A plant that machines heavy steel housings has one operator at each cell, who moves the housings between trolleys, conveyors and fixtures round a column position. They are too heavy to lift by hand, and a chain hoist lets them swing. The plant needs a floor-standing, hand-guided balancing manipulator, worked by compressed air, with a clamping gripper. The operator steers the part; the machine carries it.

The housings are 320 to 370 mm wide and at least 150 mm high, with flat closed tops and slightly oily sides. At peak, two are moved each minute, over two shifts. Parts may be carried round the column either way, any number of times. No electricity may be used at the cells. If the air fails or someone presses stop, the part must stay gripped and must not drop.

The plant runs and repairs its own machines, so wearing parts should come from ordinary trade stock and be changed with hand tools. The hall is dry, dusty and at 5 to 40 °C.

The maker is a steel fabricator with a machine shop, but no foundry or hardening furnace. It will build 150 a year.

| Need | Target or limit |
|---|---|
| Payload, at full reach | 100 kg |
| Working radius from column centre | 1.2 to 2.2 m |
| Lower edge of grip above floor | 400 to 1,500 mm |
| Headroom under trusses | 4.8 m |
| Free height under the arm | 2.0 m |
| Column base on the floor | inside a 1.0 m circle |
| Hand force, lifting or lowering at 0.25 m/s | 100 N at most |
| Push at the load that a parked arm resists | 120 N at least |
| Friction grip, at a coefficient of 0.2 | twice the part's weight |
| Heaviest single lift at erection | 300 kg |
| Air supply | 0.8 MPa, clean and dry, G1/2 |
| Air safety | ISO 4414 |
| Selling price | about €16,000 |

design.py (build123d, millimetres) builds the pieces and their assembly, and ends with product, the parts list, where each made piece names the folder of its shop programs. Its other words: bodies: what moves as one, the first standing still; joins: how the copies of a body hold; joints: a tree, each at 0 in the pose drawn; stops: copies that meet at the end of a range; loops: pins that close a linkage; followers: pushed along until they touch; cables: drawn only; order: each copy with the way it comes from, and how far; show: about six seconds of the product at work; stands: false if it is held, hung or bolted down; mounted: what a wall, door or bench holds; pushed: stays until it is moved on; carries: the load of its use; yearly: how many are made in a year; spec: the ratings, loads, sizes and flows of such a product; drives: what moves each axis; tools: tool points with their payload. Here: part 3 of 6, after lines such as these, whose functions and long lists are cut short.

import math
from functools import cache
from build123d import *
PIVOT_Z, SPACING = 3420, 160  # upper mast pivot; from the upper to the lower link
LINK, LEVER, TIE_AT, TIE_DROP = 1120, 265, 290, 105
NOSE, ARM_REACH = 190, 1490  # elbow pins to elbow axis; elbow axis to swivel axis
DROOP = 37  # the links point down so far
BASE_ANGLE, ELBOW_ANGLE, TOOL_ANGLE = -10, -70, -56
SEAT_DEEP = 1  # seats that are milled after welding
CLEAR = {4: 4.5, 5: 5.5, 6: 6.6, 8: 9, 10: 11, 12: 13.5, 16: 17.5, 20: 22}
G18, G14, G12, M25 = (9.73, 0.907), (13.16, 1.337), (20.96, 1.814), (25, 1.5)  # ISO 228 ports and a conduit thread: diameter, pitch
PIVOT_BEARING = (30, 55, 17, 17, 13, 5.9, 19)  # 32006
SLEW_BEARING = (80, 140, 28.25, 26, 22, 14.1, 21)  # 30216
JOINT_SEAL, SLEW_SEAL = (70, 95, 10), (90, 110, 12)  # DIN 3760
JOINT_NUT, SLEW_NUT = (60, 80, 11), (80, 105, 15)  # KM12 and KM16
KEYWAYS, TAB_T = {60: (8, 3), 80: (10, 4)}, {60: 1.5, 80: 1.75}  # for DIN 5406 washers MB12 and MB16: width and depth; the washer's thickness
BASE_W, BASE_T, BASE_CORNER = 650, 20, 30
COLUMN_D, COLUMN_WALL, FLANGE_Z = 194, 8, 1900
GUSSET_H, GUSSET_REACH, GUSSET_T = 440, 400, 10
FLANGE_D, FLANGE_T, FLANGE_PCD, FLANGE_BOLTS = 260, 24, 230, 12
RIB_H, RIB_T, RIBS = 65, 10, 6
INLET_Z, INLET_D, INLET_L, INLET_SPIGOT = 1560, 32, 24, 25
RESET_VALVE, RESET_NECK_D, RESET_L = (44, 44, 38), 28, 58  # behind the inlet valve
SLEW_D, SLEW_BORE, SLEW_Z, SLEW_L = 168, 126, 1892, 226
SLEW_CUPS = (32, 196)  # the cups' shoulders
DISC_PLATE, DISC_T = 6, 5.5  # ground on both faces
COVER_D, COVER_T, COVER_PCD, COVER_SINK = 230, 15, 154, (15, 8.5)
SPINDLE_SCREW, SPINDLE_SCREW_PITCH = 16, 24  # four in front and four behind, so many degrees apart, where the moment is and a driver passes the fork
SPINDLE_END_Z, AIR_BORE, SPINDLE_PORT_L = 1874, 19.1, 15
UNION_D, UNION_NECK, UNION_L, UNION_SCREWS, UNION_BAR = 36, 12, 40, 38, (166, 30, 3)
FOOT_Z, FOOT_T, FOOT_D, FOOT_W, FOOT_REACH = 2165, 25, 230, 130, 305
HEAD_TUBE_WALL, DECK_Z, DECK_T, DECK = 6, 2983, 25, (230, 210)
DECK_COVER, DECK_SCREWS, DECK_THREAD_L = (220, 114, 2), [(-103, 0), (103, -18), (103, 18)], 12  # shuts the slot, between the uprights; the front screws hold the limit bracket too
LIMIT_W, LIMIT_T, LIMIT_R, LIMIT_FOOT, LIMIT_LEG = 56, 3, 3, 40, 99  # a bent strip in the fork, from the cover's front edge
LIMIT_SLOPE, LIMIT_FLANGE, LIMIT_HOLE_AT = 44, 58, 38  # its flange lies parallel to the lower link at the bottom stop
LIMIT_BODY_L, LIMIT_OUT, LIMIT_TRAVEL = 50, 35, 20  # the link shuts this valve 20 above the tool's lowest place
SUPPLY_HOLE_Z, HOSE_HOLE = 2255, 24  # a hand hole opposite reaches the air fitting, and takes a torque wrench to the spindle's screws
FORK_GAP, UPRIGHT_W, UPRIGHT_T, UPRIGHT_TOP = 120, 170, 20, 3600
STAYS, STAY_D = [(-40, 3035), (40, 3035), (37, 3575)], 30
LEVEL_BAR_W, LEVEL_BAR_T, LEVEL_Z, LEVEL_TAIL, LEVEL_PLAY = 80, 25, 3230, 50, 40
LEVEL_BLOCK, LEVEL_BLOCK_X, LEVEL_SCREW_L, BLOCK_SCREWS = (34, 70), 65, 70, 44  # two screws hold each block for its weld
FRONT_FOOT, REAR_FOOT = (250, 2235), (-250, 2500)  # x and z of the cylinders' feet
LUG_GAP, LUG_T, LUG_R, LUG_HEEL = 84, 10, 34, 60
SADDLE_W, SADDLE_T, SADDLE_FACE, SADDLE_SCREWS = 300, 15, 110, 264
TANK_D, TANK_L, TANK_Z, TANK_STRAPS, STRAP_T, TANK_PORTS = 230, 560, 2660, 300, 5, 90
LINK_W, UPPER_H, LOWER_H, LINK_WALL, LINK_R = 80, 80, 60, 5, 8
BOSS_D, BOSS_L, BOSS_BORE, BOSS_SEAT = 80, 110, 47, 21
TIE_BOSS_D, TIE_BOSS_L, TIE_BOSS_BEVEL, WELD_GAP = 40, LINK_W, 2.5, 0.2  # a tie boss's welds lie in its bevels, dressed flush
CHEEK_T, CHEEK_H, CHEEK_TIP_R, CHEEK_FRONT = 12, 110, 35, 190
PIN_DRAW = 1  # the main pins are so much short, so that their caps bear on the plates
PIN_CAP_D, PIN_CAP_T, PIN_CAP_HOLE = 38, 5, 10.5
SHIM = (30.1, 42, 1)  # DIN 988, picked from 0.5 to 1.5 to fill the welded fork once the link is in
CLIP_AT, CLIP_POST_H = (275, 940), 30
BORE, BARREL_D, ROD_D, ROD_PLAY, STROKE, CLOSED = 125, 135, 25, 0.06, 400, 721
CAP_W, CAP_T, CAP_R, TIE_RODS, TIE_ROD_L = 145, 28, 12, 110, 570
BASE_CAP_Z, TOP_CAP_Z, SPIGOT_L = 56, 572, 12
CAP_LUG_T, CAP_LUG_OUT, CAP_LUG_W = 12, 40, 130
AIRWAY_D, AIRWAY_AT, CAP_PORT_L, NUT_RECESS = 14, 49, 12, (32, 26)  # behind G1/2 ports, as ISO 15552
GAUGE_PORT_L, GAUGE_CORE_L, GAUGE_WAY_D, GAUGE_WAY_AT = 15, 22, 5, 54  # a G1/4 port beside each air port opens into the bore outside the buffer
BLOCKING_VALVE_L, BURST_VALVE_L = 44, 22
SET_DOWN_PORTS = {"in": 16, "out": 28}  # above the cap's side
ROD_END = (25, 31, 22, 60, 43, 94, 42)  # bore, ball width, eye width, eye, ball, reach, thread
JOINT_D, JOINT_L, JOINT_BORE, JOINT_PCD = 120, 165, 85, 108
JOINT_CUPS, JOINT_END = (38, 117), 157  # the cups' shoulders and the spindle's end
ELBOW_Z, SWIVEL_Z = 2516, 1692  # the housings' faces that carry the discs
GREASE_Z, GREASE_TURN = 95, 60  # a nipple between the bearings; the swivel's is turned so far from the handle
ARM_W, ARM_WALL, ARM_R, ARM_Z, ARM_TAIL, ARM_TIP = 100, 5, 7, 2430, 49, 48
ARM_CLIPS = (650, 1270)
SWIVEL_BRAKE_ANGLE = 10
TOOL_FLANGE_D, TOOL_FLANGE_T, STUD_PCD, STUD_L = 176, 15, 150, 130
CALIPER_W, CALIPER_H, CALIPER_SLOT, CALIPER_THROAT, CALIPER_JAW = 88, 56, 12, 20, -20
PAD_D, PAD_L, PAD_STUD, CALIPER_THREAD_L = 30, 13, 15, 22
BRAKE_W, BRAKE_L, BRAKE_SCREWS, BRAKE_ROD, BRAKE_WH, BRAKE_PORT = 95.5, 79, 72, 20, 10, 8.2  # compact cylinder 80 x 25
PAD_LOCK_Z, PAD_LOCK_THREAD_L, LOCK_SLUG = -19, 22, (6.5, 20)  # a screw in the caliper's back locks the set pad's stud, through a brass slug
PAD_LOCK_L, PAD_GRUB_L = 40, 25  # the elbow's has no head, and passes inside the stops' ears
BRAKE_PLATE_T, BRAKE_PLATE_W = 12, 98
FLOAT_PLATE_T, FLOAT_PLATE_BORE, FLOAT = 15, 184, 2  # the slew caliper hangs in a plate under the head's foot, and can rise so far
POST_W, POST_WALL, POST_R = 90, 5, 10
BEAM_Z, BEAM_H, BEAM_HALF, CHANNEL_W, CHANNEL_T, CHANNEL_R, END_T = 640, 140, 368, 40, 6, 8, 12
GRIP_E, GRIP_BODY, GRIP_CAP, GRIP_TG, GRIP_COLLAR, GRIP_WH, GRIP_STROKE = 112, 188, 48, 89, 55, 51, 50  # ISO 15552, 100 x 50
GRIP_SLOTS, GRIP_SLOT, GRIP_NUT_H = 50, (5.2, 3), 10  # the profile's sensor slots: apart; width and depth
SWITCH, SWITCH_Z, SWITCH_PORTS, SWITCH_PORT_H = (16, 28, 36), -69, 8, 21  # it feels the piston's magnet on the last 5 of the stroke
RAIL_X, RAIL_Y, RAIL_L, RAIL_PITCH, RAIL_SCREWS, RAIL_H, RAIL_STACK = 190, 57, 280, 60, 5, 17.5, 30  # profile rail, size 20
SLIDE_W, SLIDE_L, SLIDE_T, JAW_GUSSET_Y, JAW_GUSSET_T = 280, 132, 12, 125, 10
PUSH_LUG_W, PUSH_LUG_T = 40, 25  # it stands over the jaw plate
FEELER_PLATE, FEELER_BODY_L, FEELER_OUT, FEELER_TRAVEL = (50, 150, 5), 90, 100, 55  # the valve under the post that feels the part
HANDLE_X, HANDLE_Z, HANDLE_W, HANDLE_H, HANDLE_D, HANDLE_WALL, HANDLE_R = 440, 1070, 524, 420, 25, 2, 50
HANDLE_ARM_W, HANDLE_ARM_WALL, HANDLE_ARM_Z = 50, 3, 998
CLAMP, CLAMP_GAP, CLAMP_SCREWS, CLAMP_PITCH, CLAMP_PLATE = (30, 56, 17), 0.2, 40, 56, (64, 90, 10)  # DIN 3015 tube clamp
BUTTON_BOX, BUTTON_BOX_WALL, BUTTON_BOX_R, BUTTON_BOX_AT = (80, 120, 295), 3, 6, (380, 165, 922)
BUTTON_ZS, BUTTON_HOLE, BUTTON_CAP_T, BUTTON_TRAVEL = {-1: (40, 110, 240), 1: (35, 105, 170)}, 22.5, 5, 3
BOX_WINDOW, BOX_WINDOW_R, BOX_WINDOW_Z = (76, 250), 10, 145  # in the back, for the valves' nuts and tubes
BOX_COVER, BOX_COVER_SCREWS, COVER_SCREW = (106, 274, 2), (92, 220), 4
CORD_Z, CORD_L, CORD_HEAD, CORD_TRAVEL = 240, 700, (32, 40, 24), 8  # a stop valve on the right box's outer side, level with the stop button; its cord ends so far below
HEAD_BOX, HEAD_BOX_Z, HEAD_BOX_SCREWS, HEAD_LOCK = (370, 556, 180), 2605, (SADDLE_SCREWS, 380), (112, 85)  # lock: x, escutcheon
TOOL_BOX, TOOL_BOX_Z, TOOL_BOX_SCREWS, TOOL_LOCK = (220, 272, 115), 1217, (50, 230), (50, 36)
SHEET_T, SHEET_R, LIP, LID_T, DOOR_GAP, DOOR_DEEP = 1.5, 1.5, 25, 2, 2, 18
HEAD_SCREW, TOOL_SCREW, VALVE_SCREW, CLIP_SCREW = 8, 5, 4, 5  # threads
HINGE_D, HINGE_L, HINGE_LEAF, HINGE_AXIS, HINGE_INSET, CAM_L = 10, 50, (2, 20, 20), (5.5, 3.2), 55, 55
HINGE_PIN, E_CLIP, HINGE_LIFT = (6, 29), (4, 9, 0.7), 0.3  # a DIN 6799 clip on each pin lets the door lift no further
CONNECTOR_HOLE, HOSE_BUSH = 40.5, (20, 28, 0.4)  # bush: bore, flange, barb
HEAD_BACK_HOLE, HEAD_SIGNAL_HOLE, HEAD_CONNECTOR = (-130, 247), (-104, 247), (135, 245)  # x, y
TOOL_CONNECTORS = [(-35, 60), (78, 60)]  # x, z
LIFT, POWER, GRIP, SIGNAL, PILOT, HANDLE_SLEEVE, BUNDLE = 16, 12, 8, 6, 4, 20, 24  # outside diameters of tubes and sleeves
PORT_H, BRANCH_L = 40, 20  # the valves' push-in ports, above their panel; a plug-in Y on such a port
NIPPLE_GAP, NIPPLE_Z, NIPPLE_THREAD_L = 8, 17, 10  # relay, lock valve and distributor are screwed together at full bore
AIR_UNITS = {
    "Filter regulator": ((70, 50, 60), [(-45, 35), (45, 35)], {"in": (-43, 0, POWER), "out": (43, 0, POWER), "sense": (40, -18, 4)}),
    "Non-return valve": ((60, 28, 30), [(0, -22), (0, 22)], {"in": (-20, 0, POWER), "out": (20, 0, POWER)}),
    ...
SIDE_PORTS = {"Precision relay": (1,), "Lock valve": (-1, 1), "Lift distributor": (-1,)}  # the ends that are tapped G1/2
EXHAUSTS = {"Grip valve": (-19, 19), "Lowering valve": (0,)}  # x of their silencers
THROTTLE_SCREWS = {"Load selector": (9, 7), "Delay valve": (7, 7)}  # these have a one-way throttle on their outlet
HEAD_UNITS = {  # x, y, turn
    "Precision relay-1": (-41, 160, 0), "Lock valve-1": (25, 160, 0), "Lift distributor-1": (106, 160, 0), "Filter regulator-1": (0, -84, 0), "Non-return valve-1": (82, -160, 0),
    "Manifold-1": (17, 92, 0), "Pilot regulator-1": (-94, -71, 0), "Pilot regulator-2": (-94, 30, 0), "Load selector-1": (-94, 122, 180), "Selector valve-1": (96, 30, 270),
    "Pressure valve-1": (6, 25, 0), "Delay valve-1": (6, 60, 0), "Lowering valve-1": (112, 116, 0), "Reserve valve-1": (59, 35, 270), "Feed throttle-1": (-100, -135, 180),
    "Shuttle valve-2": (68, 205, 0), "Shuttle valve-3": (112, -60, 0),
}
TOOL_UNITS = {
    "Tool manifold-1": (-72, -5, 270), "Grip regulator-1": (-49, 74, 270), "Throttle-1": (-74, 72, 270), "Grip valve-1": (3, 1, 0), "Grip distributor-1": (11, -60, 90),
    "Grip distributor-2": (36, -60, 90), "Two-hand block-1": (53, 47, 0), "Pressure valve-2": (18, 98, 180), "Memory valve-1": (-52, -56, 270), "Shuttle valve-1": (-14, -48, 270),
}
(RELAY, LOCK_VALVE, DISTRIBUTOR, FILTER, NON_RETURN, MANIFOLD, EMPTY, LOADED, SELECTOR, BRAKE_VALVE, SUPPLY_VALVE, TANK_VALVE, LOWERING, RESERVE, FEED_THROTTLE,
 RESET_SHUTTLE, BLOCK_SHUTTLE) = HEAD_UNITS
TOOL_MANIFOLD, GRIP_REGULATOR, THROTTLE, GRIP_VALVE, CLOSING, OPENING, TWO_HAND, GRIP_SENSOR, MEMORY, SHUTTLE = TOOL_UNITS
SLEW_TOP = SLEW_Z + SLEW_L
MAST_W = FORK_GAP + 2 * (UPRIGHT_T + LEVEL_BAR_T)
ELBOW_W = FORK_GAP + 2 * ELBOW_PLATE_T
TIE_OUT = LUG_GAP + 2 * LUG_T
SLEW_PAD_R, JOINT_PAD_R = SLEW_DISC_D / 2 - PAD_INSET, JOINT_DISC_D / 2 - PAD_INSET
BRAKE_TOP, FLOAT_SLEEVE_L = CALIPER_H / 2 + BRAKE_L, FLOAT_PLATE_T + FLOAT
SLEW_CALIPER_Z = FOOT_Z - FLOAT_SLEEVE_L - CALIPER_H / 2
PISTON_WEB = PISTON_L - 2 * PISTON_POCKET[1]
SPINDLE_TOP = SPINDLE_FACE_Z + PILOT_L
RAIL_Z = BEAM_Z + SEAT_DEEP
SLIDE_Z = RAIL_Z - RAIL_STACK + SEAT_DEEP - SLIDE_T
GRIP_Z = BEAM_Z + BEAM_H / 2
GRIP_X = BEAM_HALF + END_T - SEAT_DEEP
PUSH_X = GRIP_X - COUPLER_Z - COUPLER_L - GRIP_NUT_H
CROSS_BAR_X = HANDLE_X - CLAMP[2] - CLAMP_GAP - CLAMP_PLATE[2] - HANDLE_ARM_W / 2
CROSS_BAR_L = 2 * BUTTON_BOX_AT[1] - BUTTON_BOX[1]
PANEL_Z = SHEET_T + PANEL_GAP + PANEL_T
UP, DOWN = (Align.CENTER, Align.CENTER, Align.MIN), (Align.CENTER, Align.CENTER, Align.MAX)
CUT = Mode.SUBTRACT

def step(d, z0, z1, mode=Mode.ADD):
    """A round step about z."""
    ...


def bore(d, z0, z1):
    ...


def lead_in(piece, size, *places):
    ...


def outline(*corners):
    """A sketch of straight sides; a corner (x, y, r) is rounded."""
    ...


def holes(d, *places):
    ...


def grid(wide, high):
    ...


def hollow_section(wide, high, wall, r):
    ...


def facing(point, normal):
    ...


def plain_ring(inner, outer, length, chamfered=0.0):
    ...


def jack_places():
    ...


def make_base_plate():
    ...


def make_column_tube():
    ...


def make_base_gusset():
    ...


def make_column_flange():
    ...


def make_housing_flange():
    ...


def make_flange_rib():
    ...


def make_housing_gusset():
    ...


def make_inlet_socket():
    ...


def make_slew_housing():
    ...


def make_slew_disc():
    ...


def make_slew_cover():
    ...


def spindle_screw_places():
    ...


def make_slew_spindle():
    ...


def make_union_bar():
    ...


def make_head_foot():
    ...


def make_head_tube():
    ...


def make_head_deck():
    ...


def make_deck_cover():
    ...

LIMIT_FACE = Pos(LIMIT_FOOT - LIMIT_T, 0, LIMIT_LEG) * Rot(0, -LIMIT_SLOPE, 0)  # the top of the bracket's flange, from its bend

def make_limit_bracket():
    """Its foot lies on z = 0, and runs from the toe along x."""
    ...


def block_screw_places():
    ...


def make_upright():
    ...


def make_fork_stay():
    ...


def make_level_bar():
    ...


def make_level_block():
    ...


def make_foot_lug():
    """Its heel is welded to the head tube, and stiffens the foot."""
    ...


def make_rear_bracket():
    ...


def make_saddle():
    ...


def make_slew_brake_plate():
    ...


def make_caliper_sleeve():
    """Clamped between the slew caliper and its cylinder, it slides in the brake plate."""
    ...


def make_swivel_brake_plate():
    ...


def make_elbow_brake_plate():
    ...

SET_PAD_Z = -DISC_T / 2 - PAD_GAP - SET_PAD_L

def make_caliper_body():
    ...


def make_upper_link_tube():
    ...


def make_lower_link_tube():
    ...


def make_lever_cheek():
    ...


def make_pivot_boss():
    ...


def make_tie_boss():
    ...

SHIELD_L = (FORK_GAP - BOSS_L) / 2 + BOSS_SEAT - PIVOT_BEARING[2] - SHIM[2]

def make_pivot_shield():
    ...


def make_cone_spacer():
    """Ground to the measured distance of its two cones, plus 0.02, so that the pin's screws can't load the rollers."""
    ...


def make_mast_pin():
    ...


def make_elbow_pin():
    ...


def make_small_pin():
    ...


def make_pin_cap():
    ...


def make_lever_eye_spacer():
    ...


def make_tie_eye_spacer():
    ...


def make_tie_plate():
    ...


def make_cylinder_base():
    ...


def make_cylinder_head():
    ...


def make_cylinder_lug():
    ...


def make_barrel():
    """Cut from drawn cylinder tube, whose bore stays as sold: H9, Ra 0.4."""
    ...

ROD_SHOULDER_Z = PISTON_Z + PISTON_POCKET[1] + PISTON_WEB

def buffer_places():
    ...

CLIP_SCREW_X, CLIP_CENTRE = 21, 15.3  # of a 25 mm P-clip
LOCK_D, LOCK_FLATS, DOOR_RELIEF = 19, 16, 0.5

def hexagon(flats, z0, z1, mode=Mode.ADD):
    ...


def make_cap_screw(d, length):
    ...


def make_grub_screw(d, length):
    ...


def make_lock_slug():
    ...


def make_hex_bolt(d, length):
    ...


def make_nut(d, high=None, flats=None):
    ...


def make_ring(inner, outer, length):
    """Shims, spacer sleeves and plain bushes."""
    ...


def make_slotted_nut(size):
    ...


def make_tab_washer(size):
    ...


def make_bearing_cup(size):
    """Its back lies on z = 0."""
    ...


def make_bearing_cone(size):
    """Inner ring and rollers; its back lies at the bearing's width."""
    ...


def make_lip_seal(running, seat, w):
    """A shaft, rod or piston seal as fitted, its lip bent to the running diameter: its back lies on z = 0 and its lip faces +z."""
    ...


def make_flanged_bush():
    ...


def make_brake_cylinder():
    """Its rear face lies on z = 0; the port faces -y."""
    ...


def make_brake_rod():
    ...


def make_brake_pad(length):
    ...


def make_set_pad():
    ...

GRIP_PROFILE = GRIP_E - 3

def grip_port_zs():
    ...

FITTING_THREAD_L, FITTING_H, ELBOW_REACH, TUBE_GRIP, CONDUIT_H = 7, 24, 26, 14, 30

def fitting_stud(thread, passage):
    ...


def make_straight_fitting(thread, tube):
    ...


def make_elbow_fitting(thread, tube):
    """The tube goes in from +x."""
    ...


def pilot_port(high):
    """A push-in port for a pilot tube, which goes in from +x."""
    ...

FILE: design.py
@cache
def make_blocking_valve():
    """Male G1/2 into the cylinder, female G1/2 on top; its poppet and pilot piston are not drawn."""
    with BuildPart() as valve:
        hexagon(32, 0, BLOCKING_VALVE_L)
        step(G12[0], 0, -NIPPLE_THREAD_L)
        pilot_port(BLOCKING_VALVE_L / 2)
        bore(AIRWAY_D, -NIPPLE_THREAD_L, BLOCKING_VALVE_L)
        bore(G12[0], BLOCKING_VALVE_L - NIPPLE_THREAD_L - 2, BLOCKING_VALVE_L)
    return valve.part


@cache
def make_set_down_valve():
    """Its stem feels the cylinder's own pressure."""
    with BuildPart() as valve:
        fitting_stud(G14, GAUGE_WAY_D)
        step(22, 6, 38)
        step(12, 38, 46)  # setting screw
        for high in SET_DOWN_PORTS.values():
            pilot_port(high)
    return valve.part


GAUGE_PLUG_L = 12


@cache
def make_gauge_plug():
    with BuildPart() as plug:
        step(G14[0], 0, -GAUGE_PLUG_L)
        step(18, 0, 3)
        lead_in(plug, 0.5, (18, 3), (G14[0], -GAUGE_PLUG_L))
        hexagon(6, 3, -4, CUT)
    return plug.part


@cache
def make_nipple():
    with BuildPart() as nipple:
        hexagon(24, 0, NIPPLE_GAP)
        step(G12[0], -NIPPLE_THREAD_L, NIPPLE_GAP + NIPPLE_THREAD_L)
        bore(AIRWAY_D, -NIPPLE_THREAD_L, NIPPLE_GAP + NIPPLE_THREAD_L)
    return nipple.part


def branch_half(tube):
    return tube / 2 + 3


@cache
def make_branch(tube):
    """Its stem goes down into a push-in port; the two outlets lie along y."""
    with BuildPart() as branch:
        step(tube + 0.2, 1 - TUBE_GRIP, 1)
        with BuildSketch(Plane.XY.offset(1)):
            SlotCenterToCenter(2 * branch_half(tube), tube + 4, rotation=90)
        extrude(amount=BRANCH_L - 1)
        with GridLocations(1, 2 * branch_half(tube), 1, 2):
            bore(tube + 0.2, BRANCH_L - TUBE_GRIP, BRANCH_L)
    return branch.part


@cache
def make_conduit_elbow():
    with BuildPart() as elbow:
        hexagon(30, 0, 6)
        step(M25[0], 0, -9)
        step(28, 6, 46)
        with Locations(Location((0, 0, CONDUIT_H), (0, 90, 0))):
            step(26, 0, 40)
            bore(20.4, 0, 40)
        bore(20.4, -9, 42)
    return elbow.part


@cache
def make_silencer():
    with BuildPart() as silencer:
        fitting_stud(G12, AIRWAY_D)
        with Locations((0, 0, 6)):
            Cone(11, 8, 14, align=UP)  # sintered bronze
    return silencer.part


@cache
def make_ball_valve():
    """Male G1/2 down from z = 0, female G1/2 on top."""
    with BuildPart() as valve:
        hexagon(25, 0, 38)
        step(G12[0], 0, -10)
        bore(10, -10, 38)
        bore(G12[0], 27, 38)
        with Locations(facing((0, 0, 14), (0, 1, 0))):
            step(9, 11, 24)
    return valve.part


RESET_BUTTON = facing((RESET_VALVE[0] / 2, 0, RESET_VALVE[2] / 2), (1, 0, 0))


@cache
def make_reset_valve():
    """Male G1/2 down from z = 0, female G1/2 on top; its spool is not drawn."""
    with BuildPart() as valve:
        with BuildSketch():
            RectangleRounded(*RESET_VALVE[:2], 4)
        extrude(amount=RESET_VALVE[2])
        step(RESET_NECK_D, RESET_VALVE[2], RESET_L)
        step(G12[0], 0, -NIPPLE_THREAD_L)
        bore(AIRWAY_D, -NIPPLE_THREAD_L, RESET_L)
        bore(G12[0], RESET_L - NIPPLE_THREAD_L - 2, RESET_L)
        with Locations(RESET_BUTTON):
            step(29, 0, 9)
            bore(20.2, 3, 9)
            bore(8.2, -12, 3)
    return valve.part


@cache
def make_valve_handle():
    with BuildPart() as handle:
        with BuildSketch():
            SlotOverall(50, 12)
            Circle(8)
        extrude(amount=10)
        bore(9, 0, 6)
    return handle.part


@cache
def make_union_rotor():
    with BuildPart() as rotor:
        hexagon(27, -UNION_NECK + 2, 0)
        step(G12[0], 0, 12)
        step(20, -UNION_NECK - 26, -UNION_NECK + 2)
        step(26, -UNION_NECK - 16, -UNION_NECK - 10)  # its bearing
        bore(11, -UNION_NECK - 26, 12)
    return rotor.part


@cache
def make_union_body():
    foot = -UNION_NECK - UNION_L
    with BuildPart() as body:
        step(UNION_D, foot, -UNION_NECK)
        with Locations((0, 0, foot)):
            Box(UNION_SCREWS + 12, 20, 14, align=UP)
        step(POWER + 7, foot - 18, foot)
        bore(20.1, -UNION_NECK - 26.1, -UNION_NECK)
        bore(26.1, -UNION_NECK - 16.1, -UNION_NECK - 9.9)
        bore(POWER + 0.2, foot - 18, -UNION_NECK - 26)
        with PolarLocations(UNION_SCREWS / 2, 2):
            bore(5, foot, foot + 12)
    return body.part


TANK_Y = SADDLE_FACE + STRAP_T + TANK_D / 2 - 3
TANK_PORT_Z = -TANK_L / 2 - 12


@cache
def make_air_tank():
    """About its own axis; the two straps lie toward -y."""
    half, r = TANK_L / 2, TANK_D / 2
    with BuildPart() as tank:
        with Locations(*[(0, SADDLE_FACE + STRAP_T / 2 - TANK_Y, z) for z in (-TANK_STRAPS / 2, TANK_STRAPS / 2)]):
            Box(SADDLE_W, STRAP_T, 40)
        with BuildSketch(Plane.XZ):
            outline((0, -half), (r, -half, 60), (r, half, 60), (0, half))
        revolve(axis=Axis.Z)
        with Locations((-TANK_PORTS / 2, 0), (TANK_PORTS / 2, 0)):
            step(POWER + 8, TANK_PORT_Z, -half)
        with Locations((0, 0, -half - 5), (-30, 0, half + 5), (30, 0, half + 5)):
            Cylinder(11, 10)
        with BuildSketch(Plane.XZ):
            outline((0, 2.5 - half), (r - 2.5, 2.5 - half, 57.5), (r - 2.5, half - 2.5, 57.5), (0, half - 2.5))
        revolve(axis=Axis.Z, mode=CUT)
        with Locations((-TANK_PORTS / 2, 0), (TANK_PORTS / 2, 0)):
            bore(POWER + 0.2, TANK_PORT_Z, 5 - half)
        with Locations((0, 0, -half - 3), (-30, 0, half + 3), (30, 0, half + 3)):
            bore(G14[0], -7, 7)
        with Locations(*[facing((x, SADDLE_FACE - TANK_Y, z), (0, 1, 0)) for x, z in grid(SADDLE_SCREWS, TANK_STRAPS)]):
            bore(CLEAR[8], 0, STRAP_T)
    return tank.part


@cache
def make_tank_valve(high):
    """The relief valve and the drain cock."""
    with BuildPart() as valve:
        fitting_stud(G14, 5)
        step(13, 6, high - 6)
        step(18, high - 6, high)
    return valve.part


@cache
def make_gauge():
    with BuildPart() as gauge:
        fitting_stud(G14, 4)
        step(12, 6, 20)
        with Locations(facing((0, 0, 42), (0, 1, 0))):
            step(50, -12, 14)
            bore(45, 12, 14)
    return gauge.part


@cache
def make_air_unit(kind):
    """A valve or regulator on its foot, with push-in ports that face +z."""
    (long, wide, high), screws, ports = AIR_UNITS[kind]
    with BuildPart() as unit:
        with BuildSketch():
            RectangleRounded(long, wide, 3)
        extrude(amount=high)
        with BuildSketch():
            for x, y in screws:
                with Locations((x * 0.75, y * 0.75)):
                    SlotCenterToCenter(math.hypot(x, y) / 2, 13, rotation=math.degrees(math.atan2(y, x)))
            holes(CLEAR[VALVE_SCREW], *screws)
        extrude(amount=4)
        if "regulator" in kind or "relay" in kind:
            with Locations(facing((0, wide / 2, high / 2), (0, 1, 0))):
                step(high - 12, 0, 28)  # spring or pilot bonnet
                if "regulator" in kind:
                    step(high - 22, 28, 50)  # knob
                if "Filter" in kind:
                    step(high - 10, -wide, -wide - 105)  # bowl
            step(0.75 * wide, high, high + 14)  # gauge
            bore(0.75 * wide - 4, high + 12, high + 14)
        for x in EXHAUSTS.get(kind, ()):
            with Locations(facing((x, wide / 2, high / 2), (0, 1, 0))):
                step(12, 0, 14)
        if kind in THROTTLE_SCREWS:
            with Locations(THROTTLE_SCREWS[kind]):
                step(5, high, high + 4)
        for x, y, tube in ports.values():
            with Locations((x, y)):
                step(tube + 7, 12, PORT_H)
                bore(tube + 0.2, PORT_H - TUBE_GRIP, PORT_H)
        for side in SIDE_PORTS.get(kind, ()):
            with Locations(facing((side * long / 2, 0, NIPPLE_Z), (side, 0, 0))):
                bore(G12[0], 0, -NIPPLE_THREAD_L - 2)
    return unit.part


CONNECTOR_IN, CONNECTOR_OUT, CONNECTOR_WAYS, CONNECTOR_WAY_R = 16, 26, 8, 12


def connector_way(k, r=CONNECTOR_WAY_R):
    """The last way lies in the middle, the others round it."""
    angle = 2 * math.pi * k / (CONNECTOR_WAYS - 1)
    return (r * math.cos(angle), r * math.sin(angle)) if k < CONNECTOR_WAYS - 1 else (0, 0)


@cache
def make_tube_connector():
    """An eight-way bulkhead: the sleeve is gripped outside (+z), single tubes push in at the back."""
    with BuildPart() as connector:
        step(40, 0, -CONNECTOR_IN)
        hexagon(44, 0, 6)
        step(34, 6, CONNECTOR_OUT)
        bore(24.4, 8, CONNECTOR_OUT)
        with Locations(*[connector_way(k) for k in range(CONNECTOR_WAYS)]):
            bore(6.2, -CONNECTOR_IN, 8)
    return connector.part


@cache
def make_grommet(size, panel):
    hole, inside = size
    with BuildPart() as grommet:
        step(hole, 0, panel)
        step(hole + 4, -2, 0)
        step(hole + 1.5, panel, panel + 2)
        bore(inside, -2, panel + 2)
    return grommet.part


@cache
def make_snap_bush(grip):
    inside, flange, barb = HOSE_BUSH
    with BuildPart() as bush:
        step(flange, 0, 1.5)
        step(HOSE_HOLE, 0, -grip)
        with Locations((0, 0, -grip)):
            Cone(HOSE_HOLE / 2 - barb, HOSE_HOLE / 2 + barb, 3, align=DOWN)
        bore(inside, 1.5, -grip - 3)
        lead_in(bush, 0.5, (inside, 1.5))
        with PolarLocations(inside / 2, 4, 45):
            Box(flange - inside, 2, grip + 3, align=DOWN, mode=CUT)  # slits
    return bush.part


BUTTON_BODY_L, FEELER_PORTS = 30, 9
BUTTON_PORTS = {name: (6 * math.cos(math.radians(a)), 6 * math.sin(math.radians(a))) for name, a in (("in", 270), ("out", 30), ("rest", 150))}  # "rest" is a 3/2 valve's exhaust


@cache
def make_button_valve():
    with BuildPart() as valve:
        step(29, 0, 9)
        step(22, 0, -14)
        step(21, -14, -BUTTON_BODY_L)
        lead_in(valve, 1, (29, 9))
        bore(20.2, 3, 9)
        bore(8.2, -12, 3)
        with Locations(*BUTTON_PORTS.values()):
            bore(PILOT + 0.2, -BUTTON_BODY_L, TUBE_GRIP - BUTTON_BODY_L)
    return valve.part


@cache
def make_plunger_valve(long, travel):
    """The feeler under the post, and the limit valve in the fork."""
    with BuildPart() as valve:
        step(29, 0, 9)
        step(22, 0, -14)
        step(20, -14, -long)
        bore(8.2, -15 - travel, 9)
        with GridLocations(FEELER_PORTS, 1, 2, 1):
            bore(PILOT + 0.2, -long, TUBE_GRIP - long)
    return valve.part


@cache
def make_plunger(out):
    with BuildPart() as plunger:
        step(8, -15, out - 6)
        step(20, out - 6, out)
        fillet(plunger.edges().group_by(Axis.Z)[-1], 4)
    return plunger.part


@cache
def make_button_head(d):
    with BuildPart() as head:
        step(8, -8, 6)
        step(20, 3 + BUTTON_TRAVEL, 16)
        step(d, 13, 22)
        fillet(head.edges().group_by(Axis.Z)[-1], d / 8)
    return head.part


CORD_PULL = facing((0, -CORD_HEAD[1] / 2, CORD_HEAD[2] / 2), (0, -1, 0))


@cache
def make_cord_valve():
    """Its cord pulls toward -y; the lever, latch and spring inside are not drawn."""
    wide, high, deep = CORD_HEAD
    with BuildPart() as valve:
        Box(wide, high, deep, align=UP)
        step(22, 0, -14)
        step(21, -14, -BUTTON_BODY_L)
        step(16, deep, deep + 8)  # knob that unlatches it
        with Locations(CORD_PULL):
            bore(6.2, 0, -4)
            bore(12.2, -4, -14 - CORD_TRAVEL)
        with Locations(*BUTTON_PORTS.values()):
            bore(PILOT + 0.2, -BUTTON_BODY_L, TUBE_GRIP - BUTTON_BODY_L)
    return valve.part


@cache
def make_stop_cord():
    """It hangs along z from the valve's lower face; a collar holds it inside."""
    end = CORD_L - CORD_HEAD[1] / 2
    with BuildPart() as cord:
        step(12, -14 - CORD_TRAVEL, -4 - CORD_TRAVEL)
        step(6, -4 - CORD_TRAVEL, 12)
        step(4, 12, end - 30)
        step(24, end - 30, end)
        lead_in(cord, 3, (24, end - 30), (24, end))
    return cord.part


@cache
def make_box_plug():
    deep, wide, _ = BUTTON_BOX
    with BuildPart() as plug:
        with BuildSketch():
            RectangleRounded(deep, wide, BUTTON_BOX_R)
        extrude(amount=-4)
        with BuildSketch():
            hollow_section(deep - 2 * BUTTON_BOX_WALL, wide - 2 * BUTTON_BOX_WALL, 2, BUTTON_BOX_R - BUTTON_BOX_WALL)
        extrude(amount=12)
    return plug.part

# ================================================================ Bought: clips, clamps, hinges and locks

@cache
def make_clip_band():
    r, b, upper, tail = CLIP_CENTRE - 0.5, 2, 1.5, CLIP_SCREW_X + 8
    fall = math.asin((CLIP_CENTRE - upper - b) / (r + b))
    xb, deg = (r + b) * math.cos(fall), math.degrees(fall)
    with BuildPart() as band:
        with BuildLine(Plane.XZ) as path:
            Line((tail, 0.5), (0, 0.5))
            CenterArc((0, CLIP_CENTRE), r, -90, -270 - deg)
            CenterArc((xb, upper + b), b, 180 - deg, 90 + deg)
            Line((xb, upper), (tail, upper))
        with BuildSketch(Plane(origin=(tail, 0, 0.5), x_dir=(0, 1, 0), z_dir=(-1, 0, 0))):
            Rectangle(15, 0.9)
        sweep(path=path.line)
        with Locations((CLIP_SCREW_X, 0)):
            bore(CLIP_SCREW + 0.3, 0, 3)
    return band.part


@cache
def make_clamp_half():
    """Lies on z = 0; the tube runs along x at the parting."""
    with BuildPart() as half:
        Box(*CLAMP, align=UP)
        with Locations(facing((0, 0, CLAMP[2] + CLAMP_GAP), (1, 0, 0))):
            Hole(HANDLE_D / 2)
        with Locations((0, -CLAMP_SCREWS / 2), (0, CLAMP_SCREWS / 2)):
            bore(CLEAR[6], 0, CLAMP[2])
    return half.part


@cache
def make_hinge_half(with_pin):
    """A weld-on hinge about z: the lower half has the pin."""
    side = -1 if with_pin else 1
    end = side * HINGE_L / 2
    with BuildPart() as half:
        step(HINGE_D, 0, end)
        fillet(half.edges().filter_by(GeomType.CIRCLE).sort_by_distance((0, 0, end))[0], 3.6 if with_pin else 0.5)
        with Locations((HINGE_AXIS[0] - HINGE_LEAF[0] / 2, -side * HINGE_LEAF[1] / 2, side * HINGE_LEAF[2] / 2)):
            Box(*HINGE_LEAF)
        if with_pin:
            step(HINGE_PIN[0], 0, HINGE_PIN[1])
            lead_in(half, 0.5, HINGE_PIN)
            with Locations((0, 0, HINGE_L / 2 + HINGE_LIFT)):
                add(plain_ring(E_CLIP[0], HINGE_PIN[0], E_CLIP[2] + 0.05), mode=CUT)
        else:
            bore(HINGE_PIN[0] + 0.2, 0, end)
    return half.part


LOCK_L = DOOR_DEEP + DOOR_GAP + SHEET_T
TONGUE_Z, TONGUE_T, TONGUE_SQUARE = LOCK_L + 0.05, 2, 8


@cache
def make_lock_barrel(high):
    with BuildPart() as barrel:
        step(LOCK_D, 0, -LOCK_L)
        Box(LOCK_D, LOCK_FLATS, 2 * LOCK_L, mode=Mode.INTERSECT)
        with BuildSketch():
            RectangleRounded(26, high, 6)
        extrude(amount=3)  # escutcheon
        bore(13.1, -LOCK_L, 3)
    return barrel.part


@cache
def make_lock_plug():
    with BuildPart() as plug:
        step(13, -TONGUE_Z, 3)
        step(18, 3, 6)
        with Locations((0, 0, 6)):
            Box(6, 28, 10, align=UP)  # wing
        with Locations((0, 0, -TONGUE_Z)):
            Box(TONGUE_SQUARE, TONGUE_SQUARE, TONGUE_T - 0.3, align=DOWN)
        bore(6, -TONGUE_Z - TONGUE_T, 12 - TONGUE_Z)
    return plug.part


@cache
def make_lock_tongue():
    with BuildPart() as tongue:
        with BuildSketch():
            with Locations((CAM_L / 2 - 4, 0)):
                SlotOverall(CAM_L + 8, 16)
            Rectangle(TONGUE_SQUARE + 0.1, TONGUE_SQUARE + 0.1, mode=CUT)
        extrude(amount=TONGUE_T)
    return tongue.part


# ================================================================ Where things stand

WORLD, FLIP, STAND = Location(), Rot(180, 0, 0), Rot(90, 0, 0)


def spot(frame, x=0.0, y=0.0, z=0.0):
    return [round(v, 4) for v in (frame * Pos(x, y, z)).position]


def way(frame, x=0.0, y=0.0, z=0.0):
    return [round(v, 6) for v in ((frame * Pos(x, y, z)).position - frame.position).normalized()]


def laid(origin, x_dir, z_dir):
    return Location(Plane(origin=origin, x_dir=x_dir, z_dir=z_dir))


def pair(frame, x, z, gap, thick):
    """Two upright plates with a gap between them, the near one first."""
    return [frame * Pos(x, y, z) * STAND for y in (-gap / 2, gap / 2 + thick)]


def outward(frame, x, z, wide):
    """Both ends of a pivot, each with its z pointing out."""
    return [frame * Pos(x, side * wide / 2, z) * Rot(-90 * side, 0, 0) for side in (-1, 1)]


def across(frame, x, z, length):
    return frame * Pos(x, length / 2, z) * STAND


def around(frame, count, start=0.0):
    return [frame * Rot(0, 0, start + 360 * k / count) for k in range(count)]


BASE = Rot(0, 0, BASE_ANGLE)
BASE_PLATE = BASE * Rot(0, 0, 45)
INLET = facing((0, COLUMN_D / 2, INLET_Z), (0, 1, 0))
RESET = INLET * Pos(0, 0, INLET_L)
INLET_VALVE = RESET * Pos(0, 0, RESET_L)
INLET_INSIDE = INLET * Pos(0, 0, -COLUMN_WALL - 2) * FLIP
SLEW_BEARINGS = [Pos(0, 0, SLEW_Z + SLEW_CUPS[0]) * FLIP, Pos(0, 0, SLEW_Z + SLEW_CUPS[1])]
UNION_FOOT = SPINDLE_END_Z - UNION_NECK - UNION_L
COVER_Z = SLEW_TOP + DISC_T
LIMIT_BRACKET = Pos(DECK_COVER[0] / 2, 0, DECK_Z + DECK_T + DECK_COVER[2]) * Rot(0, 0, 180)
LIMIT = LIMIT_BRACKET * LIMIT_FACE * Pos(LIMIT_HOLE_AT, 0, 0) * Rot(0, 0, 90)

UPPER, LOWER = [Pos(0, 0, z) * Rot(0, DROOP, 0) for z in (PIVOT_Z, PIVOT_Z - SPACING)]
ELBOW_HEAD, TIE, LEVER_EYE = [Pos(*spot(UPPER, x)) for x in (LINK, TIE_AT, -LEVER)]
TIE_EYE = TIE * Pos(0, 0, -SPACING - TIE_DROP)
PIVOTS = [(UPPER, 0), (LOWER, 0), (UPPER, LINK), (LOWER, LINK)]
PINS = [(UPPER, MAST_W), (LOWER, MAST_W), (Pos(REAR_FOOT[0], 0, REAR_FOOT[1]), TIE_OUT), (Pos(FRONT_FOOT[0], 0, FRONT_FOOT[1]), TIE_OUT),
        (ELBOW_HEAD, ELBOW_W), (ELBOW_HEAD * Pos(0, 0, -SPACING), ELBOW_W), (LEVER_EYE, TIE_OUT), (TIE, TIE_OUT), (TIE * Pos(0, 0, -SPACING), TIE_OUT), (TIE_EYE, TIE_OUT)]
LEVELLERS = [facing((way_x * LEVEL_BAR_W / 2, side * (MAST_W - LEVEL_BAR_T) / 2, LEVEL_Z), (way_x, 0, 0)) for way_x in (-1, 1) for side in (-1, 1)]


def lift_cylinder(foot, rod_eye, turn):
    """The barrel's frame, and how far the rod is out."""
    dx, dz = rod_eye.position.X - foot[0], rod_eye.position.Z - foot[1]
    return Pos(foot[0], 0, foot[1]) * Rot(0, math.degrees(math.atan2(dx, dz)), 0) * Rot(0, 0, turn), math.hypot(dx, dz) - CLOSED


def lift_at(length):
    """How far the links have risen when the front cylinder has this length."""
    dx, dz = -FRONT_FOOT[0], PIVOT_Z - SPACING - TIE_DROP - FRONT_FOOT[1]
    return DROOP + math.degrees(math.atan2(dz, dx) - math.acos((length ** 2 - dx ** 2 - dz ** 2 - TIE_AT ** 2) / (2 * TIE_AT * math.hypot(dx, dz))))


LIFT_RANGE = [lift_at(CLOSED), lift_at(CLOSED + STROKE)]  # 43 degrees and more each way from level, between the pistons' buffers
(REAR, REAR_OUT), (FRONT, FRONT_OUT) = lift_cylinder(REAR_FOOT, LEVER_EYE, 180), lift_cylinder(FRONT_FOOT, TIE_EYE, 0)
BARRELS, RAMS = [REAR, FRONT], [REAR * Pos(0, 0, REAR_OUT), FRONT * Pos(0, 0, FRONT_OUT)]
BASE_CAPS = [f * Pos(0, 0, BASE_CAP_Z) * Rot(0, 0, turn) for f, turn in zip(BARRELS, (-90, 90))]  # all four air ports face the tank's side
TOP_CAPS = [f * Pos(0, 0, TOP_CAP_Z + CAP_T - BASE_CAP_Z) * FLIP for f in BASE_CAPS]
LIVE_CAPS, IDLE_CAPS = [TOP_CAPS[0], BASE_CAPS[1]], [BASE_CAPS[0], TOP_CAPS[1]]
CAP_PORT, GAUGE_PORT = laid((CAP_W / 2, 0, CAP_T / 2), (0, 1, 0), (1, 0, 0)), laid((0, -CAP_W / 2, CAP_T / 2), (1, 0, 0), (0, -1, 0))
LIFT_PORTS, LIFT_VENTS = [f * CAP_PORT * Rot(0, 0, turn) for f, turn in zip(LIVE_CAPS, (90, 0))], [f * CAP_PORT for f in IDLE_CAPS]
SET_DOWNS, GAUGE_PLUGS = [[f * GAUGE_PORT for f in caps] for caps in (LIVE_CAPS, IDLE_CAPS)]
LIFT_ELBOWS = [f * Pos(0, 0, BLOCKING_VALVE_L + BURST_VALVE_L) for f in LIFT_PORTS]
POCKETS = [f * Pos(0, 0, z) * turn for f in RAMS for z, turn in ((ROD_SHOULDER_Z - PISTON_WEB, FLIP), (ROD_SHOULDER_Z, WORLD))]

ELBOW_AXIS = Pos(ELBOW_HEAD.position.X + NOSE, 0, 0)
ARM = ELBOW_AXIS * Rot(0, 0, ELBOW_ANGLE)
DROP = ARM * Pos(ARM_REACH, 0, 0)
TOOL = Pos(DROP.position) * Rot(0, 0, TOOL_ANGLE)
HOUSINGS = [ELBOW_AXIS * Pos(0, 0, ELBOW_Z), TOOL * Pos(0, 0, SWIVEL_Z) * FLIP]
GREASED = [HOUSINGS[0], HOUSINGS[1] * Rot(0, 0, GREASE_TURN)]
GREASE_NIPPLES = [f * facing((JOINT_D / 2, 0, GREASE_Z), (1, 0, 0)) for f in GREASED]
JOURNALS = [ARM * Pos(0, 0, ELBOW_Z), DROP * Pos(0, 0, SWIVEL_Z) * FLIP]
JOINT_SEATS = [Pos(0, 0, JOINT_CUPS[0]) * FLIP, Pos(0, 0, JOINT_CUPS[1])]
ARM_TOP = ARM * Pos(0, 0, ARM_Z + ARM_W / 2)
ELBOW_BUFFERS = [ARM_TOP * f for f in buffer_places()]
SLIDER = TOOL * Pos(-JOINT_PAD_R, 0, SWIVEL_Z + DISC_T / 2)
SWIVEL_MIDDLE = ELBOW_ANGLE + SWIVEL_BRAKE_ANGLE - TOOL_ANGLE  # the swivel's turn at which the slot lies opposite the caliper

CALIPERS = [Rot(0, 0, 180) * Pos(SLEW_PAD_R, 0, SLEW_CALIPER_Z),
            ARM * Rot(0, 0, 180) * Pos(JOINT_PAD_R, 0, ELBOW_Z - DISC_T / 2) * FLIP,
            DROP * Rot(0, 0, SWIVEL_BRAKE_ANGLE) * Pos(JOINT_PAD_R, 0, SWIVEL_Z + DISC_T / 2)]
BRAKES = [f * Pos(0, 0, BRAKE_TOP + sleeve) * FLIP * Rot(0, 0, turn) for f, sleeve, turn in zip(CALIPERS, (FLOAT_SLEEVE_L, 0, 0), (0, 180, 180))]
BRAKE_PLATES = [CALIPERS[0] * Pos(0, 0, CALIPER_H / 2 + FLOAT), *[f * Pos(0, 0, BRAKE_TOP - SEAT_DEEP) for f in CALIPERS[1:]]]
CALIPER_HEADS = [BRAKES[0] * FLIP, *[f * Pos(0, 0, BRAKE_PLATE_T) for f in BRAKE_PLATES[1:]]]
PAD_LOCKS = [f * facing((6, 0, PAD_LOCK_Z), (1, 0, 0)) for f in CALIPERS]  # on the side of the set pad's M12 stud
BRAKE_PORTS = [f * laid((0, -BRAKE_W / 2, BRAKE_PORT), tube, (0, -1, 0)) for f, tube in zip(BRAKES, ((-1, 0, 0), (1, 0, 0), (-0.3, 0, 1)))]
PAD_STROKE = CALIPER_H / 2 - BRAKE_WH - PAD_L - DISC_T / 2

JAWS = around(TOOL, 2)
STUDS = [f * Pos(STUD_PCD / 2, 0, 0) for f in around(TOOL, 4, 45)]
SWIVEL_FLANGE_Z = SWIVEL_Z - JOINT_L + 4
GRIPS = [f * laid((GRIP_X, 0, GRIP_Z), (0, -1, 0), (-1, 0, 0)) for f in JAWS]
SWITCHES = [f * Pos(side * GRIP_SLOTS / 2, GRIP_PROFILE / 2, SWITCH_Z) for f, side in zip(GRIPS, (-1, 1))]
PUSH_LUGS = [f * Pos(PUSH_X - PUSH_LUG_T / 2, 0, SLIDE_Z + SLIDE_T) for f in JAWS]
GRIP_PORTS = [f * laid((0, GRIP_E / 2, z), (skew, 0, 1), (0, 1, 0)) for f, side in zip(GRIPS, (1, -1)) for z, skew in zip(grip_port_zs(), (0, 0.3 * side))]
RAILS = [f * Pos(0, side * RAIL_Y, RAIL_Z) * FLIP for f in JAWS for side in (-1, 1)]
FEELER = TOOL * Pos(0, 0, BEAM_Z - FEELER_PLATE[2]) * FLIP


def square_on(frame, x, y, z):
    """A plate that faces the frame's +x, its own y up."""
    return frame * laid((x, y, z), (0, 1, 0), (1, 0, 0))


HANDLE = square_on(TOOL, HANDLE_X, 0, HANDLE_Z)
CLAMPS = [TOOL * laid((HANDLE_X + side * (CLAMP[2] + CLAMP_GAP), 0, HANDLE_ARM_Z + z), (0, 0, 1), (-side, 0, 0)) for side in (-1, 1) for z in (-CLAMP_PITCH / 2, CLAMP_PITCH / 2)]
BUTTON_BOXES = [TOOL * Pos(BUTTON_BOX_AT[0], side * BUTTON_BOX_AT[1], BUTTON_BOX_AT[2]) for side in (-1, 1)]
BUTTONS = [square_on(f, BUTTON_BOX[0] / 2, 0, z) for f, side in zip(BUTTON_BOXES, (-1, 1)) for z in BUTTON_ZS[side]]
BUTTON_PLACES = BUTTONS[:2] + BUTTONS[3:] + BUTTONS[2:3]
LEFT_GRIP, RELEASE, RIGHT_GRIP, LOWER_BUTTON, BRAKE, STOP = range(6)
BOX_COVERS = [square_on(f * Rot(0, 0, 180), BUTTON_BOX[0] / 2, 0, BOX_WINDOW_Z) for f in BUTTON_BOXES]
CORD_STOP = BUTTON_BOXES[1] * laid((0, BUTTON_BOX[1] / 2, CORD_Z), (-1, 0, 0), (0, 1, 0))
BAR_BUSHES = [TOOL * facing((CROSS_BAR_X, side * (CROSS_BAR_L / 2 + BUTTON_BOX_WALL), HANDLE_ARM_Z), (0, side, 0)) for side in (-1, 1)]
CONDUIT = BUTTON_BOXES[0] * Pos(0, 0, BUTTON_BOX[2] + BUTTON_CAP_T) * Rot(0, 0, 165)

BOXES = [(Pos(0, -SADDLE_FACE, HEAD_BOX_Z) * STAND, HEAD_BOX), (TOOL * Pos(0, -POST_W / 2, TOOL_BOX_Z) * STAND, TOOL_BOX)]
HEAD_WALL, TOOL_WALL = [f for f, _ in BOXES]
FLOORS = [f * Pos(0, -size[1] / 2, 0) * STAND for f, size in BOXES]
ROOFS = [f * Pos(0, size[1] / 2 + LID_T, 0) * STAND for f, size in BOXES]
DOORS = [f * Pos(0, 0, size[2] + DOOR_GAP + DOOR_DEEP) for f, size in BOXES]
LOCKS = [f * Pos(lock[0], 0, 0) for f, lock in zip(DOORS, (HEAD_LOCK, TOOL_LOCK))]
HINGES = [f * Pos(-size[0] / 2 - HINGE_AXIS[0], side * (size[1] / 2 - HINGE_INSET), size[2] - HINGE_AXIS[1]) * Rot(-90, 0, 0) for f, size in BOXES for side in (-1, 1)]
HEAD_FIXINGS, TOOL_FIXINGS = [[f * Pos(x, y, 0) for x, y in grid(*screws)] for f, screws in ((HEAD_WALL, HEAD_BOX_SCREWS), (TOOL_WALL, TOOL_BOX_SCREWS))]
UNITS = {name: f * Pos(x, y, PANEL_Z) * Rot(0, 0, turn) for f, units in ((HEAD_WALL, HEAD_UNITS), (TOOL_WALL, TOOL_UNITS)) for name, (x, y, turn) in units.items()}
NIPPLES = [UNITS[LOCK_VALVE] * laid((side * AIR_UNITS["Lock valve"][0][0] / 2, 0, NIPPLE_Z), (0, 1, 0), (side, 0, 0)) for side in (-1, 1)]
BRANCHED_PORTS = [(TANK_VALVE, "out"), (LOCK_VALVE, "pilot"), (LOWERING, "pilot"), (BLOCK_SHUTTLE, "b"), (BLOCK_SHUTTLE, "out"), (RESET_SHUTTLE, "a"),
                  (TWO_HAND, "out"), (MEMORY, "out"), (GRIP_VALVE, "open"), (TOOL_MANIFOLD, "memory")]
BRANCHED_BUTTONS = [LEFT_GRIP, RIGHT_GRIP, LOWER_BUTTON]  # the feed goes on from each to the next


def unit_places(kind):
    return [UNITS[name] for name in sorted(UNITS) if name[:-2] == kind]


def mouth(unit, name):
    return UNITS[unit] * Pos(*AIR_UNITS[unit[:-2]][2][name][:2], PORT_H)


BRANCHES = [mouth(*p) for p in BRANCHED_PORTS] + [BUTTON_PLACES[k] * Pos(*BUTTON_PORTS["in"], -BUTTON_BODY_L) * FLIP * Rot(0, 0, 90) for k in BRANCHED_BUTTONS]
CONNECTORS = [HEAD_WALL * Pos(*HEAD_CONNECTOR) * FLIP, *[FLOORS[1] * Pos(x, z, LID_T) for x, z in TOOL_CONNECTORS]]
TANK = Pos(0, TANK_Y, TANK_Z)

CLIP_POSTS = [UPPER * Pos(x, CLIP_SCREW_X, UPPER_H / 2) * Rot(0, 0, 90) for x in CLIP_AT]
CLIPS = [*[f * Pos(-CLIP_SCREW_X, 0, CLIP_POST_H) for f in CLIP_POSTS], *[ARM * laid((x, -ARM_W / 2, ARM_Z), (0, 0, 1), (0, -1, 0)) for x in ARM_CLIPS]]

if __name__ == "__main__":
    assembly = Compound(children=[
        BASE_PLATE * make_base_plate(),  # Base plate-1
        Pos(0, 0, BASE_T) * make_column_tube(),  # Column tube-1
        *[f * Pos(COLUMN_D / 2, GUSSET_T / 2, BASE_T) * STAND * make_base_gusset() for f in around(BASE, 4)],  # Base gusset
        BASE * Pos(0, 0, FLANGE_Z - FLANGE_T) * make_column_flange(),  # Column flange-1
        *[f * Pos(COLUMN_D / 2, -RIB_T / 2, FLANGE_Z - FLANGE_T) * Rot(-90, 0, 0) * make_flange_rib() for f in around(BASE, RIBS)],  # Flange rib
        INLET * make_inlet_socket(),  # Inlet socket-1
        RESET * make_reset_valve(),  # Reset valve-1
        RESET * RESET_BUTTON * make_button_head(20),  # Reset button-1
        INLET_VALVE * make_ball_valve(),  # Inlet valve-1
        INLET_VALVE * laid((0, 18, 14), (0, 0, 1), (0, 1, 0)) * make_valve_handle(),  # Inlet valve handle-1
        *[f * make_straight_fitting(G12, POWER) for f in (INLET_INSIDE, Pos(0, 0, SPINDLE_TOP))],  # Air fitting
        *[BASE_PLATE * Pos(x, y, 40) * make_hex_bolt(16, 40) for x, y in jack_places()],  # Jack screw

        BASE * Pos(0, 0, SLEW_Z) * make_slew_housing(),  # Slew housing-1
        BASE * Pos(0, 0, FLANGE_Z) * make_housing_flange(),  # Housing flange-1
        *[f * Pos(SLEW_D / 2, RIB_T / 2, FLANGE_Z + FLANGE_T) * STAND * make_housing_gusset() for f in around(BASE, RIBS)],  # Housing gusset
        *[f * Pos(FLANGE_PCD / 2, 0, FLANGE_Z - FLANGE_T) * FLIP * make_cap_screw(12, 45) for f in around(BASE, FLANGE_BOLTS, 180 / FLANGE_BOLTS)],  # Flange screw
        *[f * make_bearing_cup(SLEW_BEARING) for f in SLEW_BEARINGS],  # Slew cup
        *[f * make_bearing_cone(SLEW_BEARING) for f in SLEW_BEARINGS],  # Slew cone
        BASE * Pos(0, 0, SLEW_TOP) * make_slew_disc(),  # Slew disc-1
        BASE * Pos(0, 0, COVER_Z) * make_slew_cover(),  # Slew cover-1
        Pos(0, 0, COVER_Z + SLEW_SEAL[2] + 0.5) * FLIP * make_lip_seal(*SLEW_SEAL),  # Slew seal-1
        *[f * Pos(COVER_PCD / 2, 0, COVER_Z + COVER_T - COVER_SINK[1]) * make_cap_screw(8, 25) for f in around(BASE, 6, 30)],  # Cover screw
        Pos(0, 0, SPINDLE_END_Z) * make_slew_spindle(),  # Slew spindle-1
        *[Pos(x, y, FOOT_Z + FOOT_T) * make_cap_screw(SPINDLE_SCREW, 45) for x, y in spindle_screw_places()],  # Spindle screw
        SLEW_BEARINGS[0] * Pos(0, 0, SLEW_BEARING[2]) * make_tab_washer(SLEW_NUT),  # Slew tab washer-1
        SLEW_BEARINGS[0] * Pos(0, 0, SLEW_BEARING[2] + TAB_T[SLEW_NUT[0]]) * make_slotted_nut(SLEW_NUT),  # Slew nut-1
        Pos(0, 0, SPINDLE_END_Z) * make_union_rotor(),  # Union rotor-1
        BASE * Pos(0, 0, SPINDLE_END_Z) * make_union_body(),  # Union body-1
        BASE * Pos(0, 0, UNION_FOOT - UNION_BAR[2]) * make_union_bar(),  # Union bar-1
        *[f * Pos(COVER_PCD / 2, 0, UNION_FOOT) * make_ring(6.4, 12, SLEW_Z - UNION_FOOT) for f in around(BASE, 2)],  # Union spacer
        *[f * Pos(COVER_PCD / 2, 0, UNION_FOOT - UNION_BAR[2]) * FLIP * make_cap_screw(6, 90) for f in around(BASE, 2)],  # Union bar screw
        *[f * Pos(UNION_SCREWS / 2, 0, UNION_FOOT - UNION_BAR[2]) * FLIP * make_cap_screw(5, 12) for f in around(BASE, 2)],  # Union screw

        Pos(0, 0, FOOT_Z) * make_head_foot(),  # Head foot-1
        Pos(0, 0, FOOT_Z + FOOT_T) * make_head_tube(),  # Head tube-1
        Pos(0, 0, DECK_Z) * make_head_deck(),  # Head deck-1
        Pos(0, 0, DECK_Z + DECK_T) * make_deck_cover(),  # Deck cover-1
        *[Pos(x, y, DECK_Z + DECK_T + DECK_COVER[2] + LIMIT_T * (x > 0)) * make_cap_screw(COVER_SCREW, 12) for x, y in DECK_SCREWS],  # Deck screw
        LIMIT_BRACKET * make_limit_bracket(),  # Limit bracket-1
        LIMIT * make_plunger_valve(LIMIT_BODY_L, LIMIT_TRAVEL),  # Limit valve-1
        LIMIT * make_plunger(LIMIT_OUT),  # Limit plunger-1
        *[f * make_upright() for f in pair(WORLD, 0, PIVOT_Z, FORK_GAP, UPRIGHT_T)],  # Upright
        *[across(WORLD, x, z, FORK_GAP) * make_fork_stay() for x, z in STAYS],  # Fork stay
        *[f * make_hex_bolt(10, 35) for x, z in STAYS for f in outward(WORLD, x, z, FORK_GAP + 2 * UPRIGHT_T)],  # Stay screw
        *[f * make_level_bar() for f in pair(WORLD, 0, PIVOT_Z, FORK_GAP + 2 * UPRIGHT_T, LEVEL_BAR_T)],  # Level bar
        *[f * make_level_block() for x in (-LEVEL_BLOCK_X, LEVEL_BLOCK_X) for f in pair(WORLD, x, LEVEL_Z, FORK_GAP + 2 * UPRIGHT_T, LEVEL_BAR_T)],  # Level block
        *[f * make_hex_bolt(8, 40) for x, z in block_screw_places() for f in outward(WORLD, x, z, MAST_W)],  # Block screw
        *[f * Pos(0, 0, LEVEL_SCREW_L) * make_hex_bolt(12, LEVEL_SCREW_L) for f in LEVELLERS],  # Level screw
        *[f * Pos(0, 0, LEVEL_BLOCK_X + (LEVEL_BLOCK[0] - LEVEL_BAR_W) / 2) * make_nut(12, 6) for f in LEVELLERS],  # Level nut
        *[f * make_foot_lug() for f in pair(WORLD, *FRONT_FOOT, LUG_GAP, LUG_T)],  # Foot lug
        *[f * make_rear_bracket() for f in pair(WORLD, *REAR_FOOT, LUG_GAP, LUG_T)],  # Rear bracket
        *[Pos(0, 0, z + side * apart / 2 - SADDLE_T / 2) * Rot(0, 0, turn) * make_saddle() for z, apart, turn in ((HEAD_BOX_Z, HEAD_BOX_SCREWS[1], 0), (TANK_Z, TANK_STRAPS, 180)) for side in (-1, 1)],  # Saddle

        BRAKE_PLATES[0] * make_slew_brake_plate(),  # Slew brake plate-1
        BRAKE_PLATES[1] * make_elbow_brake_plate(),  # Elbow brake plate-1
        BRAKE_PLATES[2] * make_swivel_brake_plate(),  # Swivel brake plate-1
        *[CALIPERS[0] * Pos(x, y, CALIPER_H / 2) * make_caliper_sleeve() for x, y in grid(BRAKE_SCREWS, BRAKE_SCREWS)],  # Caliper sleeve
        *[f * make_caliper_body() for f in CALIPERS],  # Caliper body
        *[f * make_brake_cylinder() for f in BRAKES],  # Brake cylinder
        *[f * make_brake_rod() for f in BRAKES],  # Brake rod
        BRAKES[0] * Pos(0, 0, BRAKE_L + BRAKE_WH) * make_brake_pad(PAD_L + FLOAT_SLEEVE_L),  # Long brake pad-1
        *[f * Pos(0, 0, BRAKE_L + BRAKE_WH) * make_brake_pad(PAD_L) for f in BRAKES[1:]],  # Brake pad
        *[f * Pos(0, 0, SET_PAD_Z) * make_set_pad() for f in CALIPERS],  # Set pad
        *[f * make_lock_slug() for f in PAD_LOCKS],  # Pad lock slug
        *[f * Pos(0, 0, LOCK_SLUG[1] + PAD_LOCK_L) * make_hex_bolt(8, PAD_LOCK_L) for f in PAD_LOCKS[::2]],  # Pad lock screw
        PAD_LOCKS[1] * Pos(0, 0, LOCK_SLUG[1] + PAD_GRUB_L) * make_grub_screw(8, PAD_GRUB_L),  # Pad lock grub screw-1
        *[f * facing((CALIPER_W / 2, 0, PAD_LOCK_Z), (1, 0, 0)) * make_nut(8, 4) for f in CALIPERS],  # Pad lock nut
        *[f * Pos(x, y) * make_cap_screw(8, 110) for f in CALIPER_HEADS for x, y in grid(BRAKE_SCREWS, BRAKE_SCREWS)],  # Caliper screw
        *[f * make_elbow_fitting(G18, SIGNAL) for f in BRAKE_PORTS],  # Brake fitting

        UPPER * make_upper_link_tube(),  # Upper link tube-1
        LOWER * make_lower_link_tube(),  # Lower link tube-1
        *[f * make_lever_cheek() for f in pair(UPPER, 0, 0, LINK_W, CHEEK_T)],  # Lever cheek
        *[across(link, x, 0, BOSS_L) * make_pivot_boss() for link, x in PIVOTS],  # Pivot boss
        *[f * make_bearing_cup(PIVOT_BEARING) for link, x in PIVOTS for f in outward(link, x, 0, BOSS_L - 2 * BOSS_SEAT)],  # Pivot cup
        *[f * make_bearing_cone(PIVOT_BEARING) for link, x in PIVOTS for f in outward(link, x, 0, BOSS_L - 2 * BOSS_SEAT)],  # Pivot cone
        *[f * make_pivot_shield() for link, x in PIVOTS for f in outward(link, x, 0, FORK_GAP - 2 * (SHIM[2] + SHIELD_L))],  # Pivot shield
        *[f * make_ring(*SHIM) for link, x in PIVOTS for f in outward(link, x, 0, FORK_GAP - 2 * SHIM[2])],  # Pivot shim
        *[across(link, x, 0, BOSS_L - 2 * BOSS_SEAT) * make_cone_spacer() for link, x in PIVOTS],  # Cone spacer

        *[across(link, TIE_AT, 0, TIE_BOSS_L) * make_tie_boss() for link in (UPPER, LOWER)],  # Tie boss
        *[f * make_flanged_bush() for link in (UPPER, LOWER) for f in outward(link, TIE_AT, 0, TIE_BOSS_L)],  # Tie bush
        *[f * make_tie_plate() for f in pair(TIE, 0, 0, LUG_GAP, LUG_T)],  # Tie plate
        *[across(f, 0, 0, MAST_W - PIN_DRAW) * make_mast_pin() for f, wide in PINS if wide == MAST_W],  # Mast pin
        *[across(f, 0, 0, ELBOW_W - PIN_DRAW) * make_elbow_pin() for f, wide in PINS if wide == ELBOW_W],  # Elbow pin
        *[across(f, 0, 0, TIE_OUT) * make_small_pin() for f, wide in PINS if wide == TIE_OUT],  # Small pin
        *[end * make_pin_cap() for f, wide in PINS for end in outward(f, 0, 0, wide)],  # Pin cap
        *[end * Pos(0, 0, PIN_CAP_T) * make_hex_bolt(10, 20) for f, wide in PINS for end in outward(f, 0, 0, wide)],  # Pin screw
        *[f * make_lever_eye_spacer() for f in outward(LEVER_EYE, 0, 0, ROD_END[1])],  # Lever eye spacer
        *[f * make_tie_eye_spacer() for f in outward(TIE_EYE, 0, 0, ROD_END[1])],  # Tie eye spacer

        *[f * make_cylinder_base() for f in BASE_CAPS],  # Cylinder base
        *[f * make_cylinder_head() for f in TOP_CAPS],  # Cylinder head
        *[f * make_cylinder_lug() for b in BARRELS for f in pair(b, 0, 0, 2 * (CAP_LUG_OUT - CAP_LUG_T), CAP_LUG_T)],  # Cylinder lug
        *[f * make_flanged_bush() for b in BARRELS for f in outward(b, 0, 0, 2 * CAP_LUG_OUT)],  # Foot bush
        *[f * Pos(0, 0, CAP_T) * make_barrel() for f in BASE_CAPS],  # Barrel
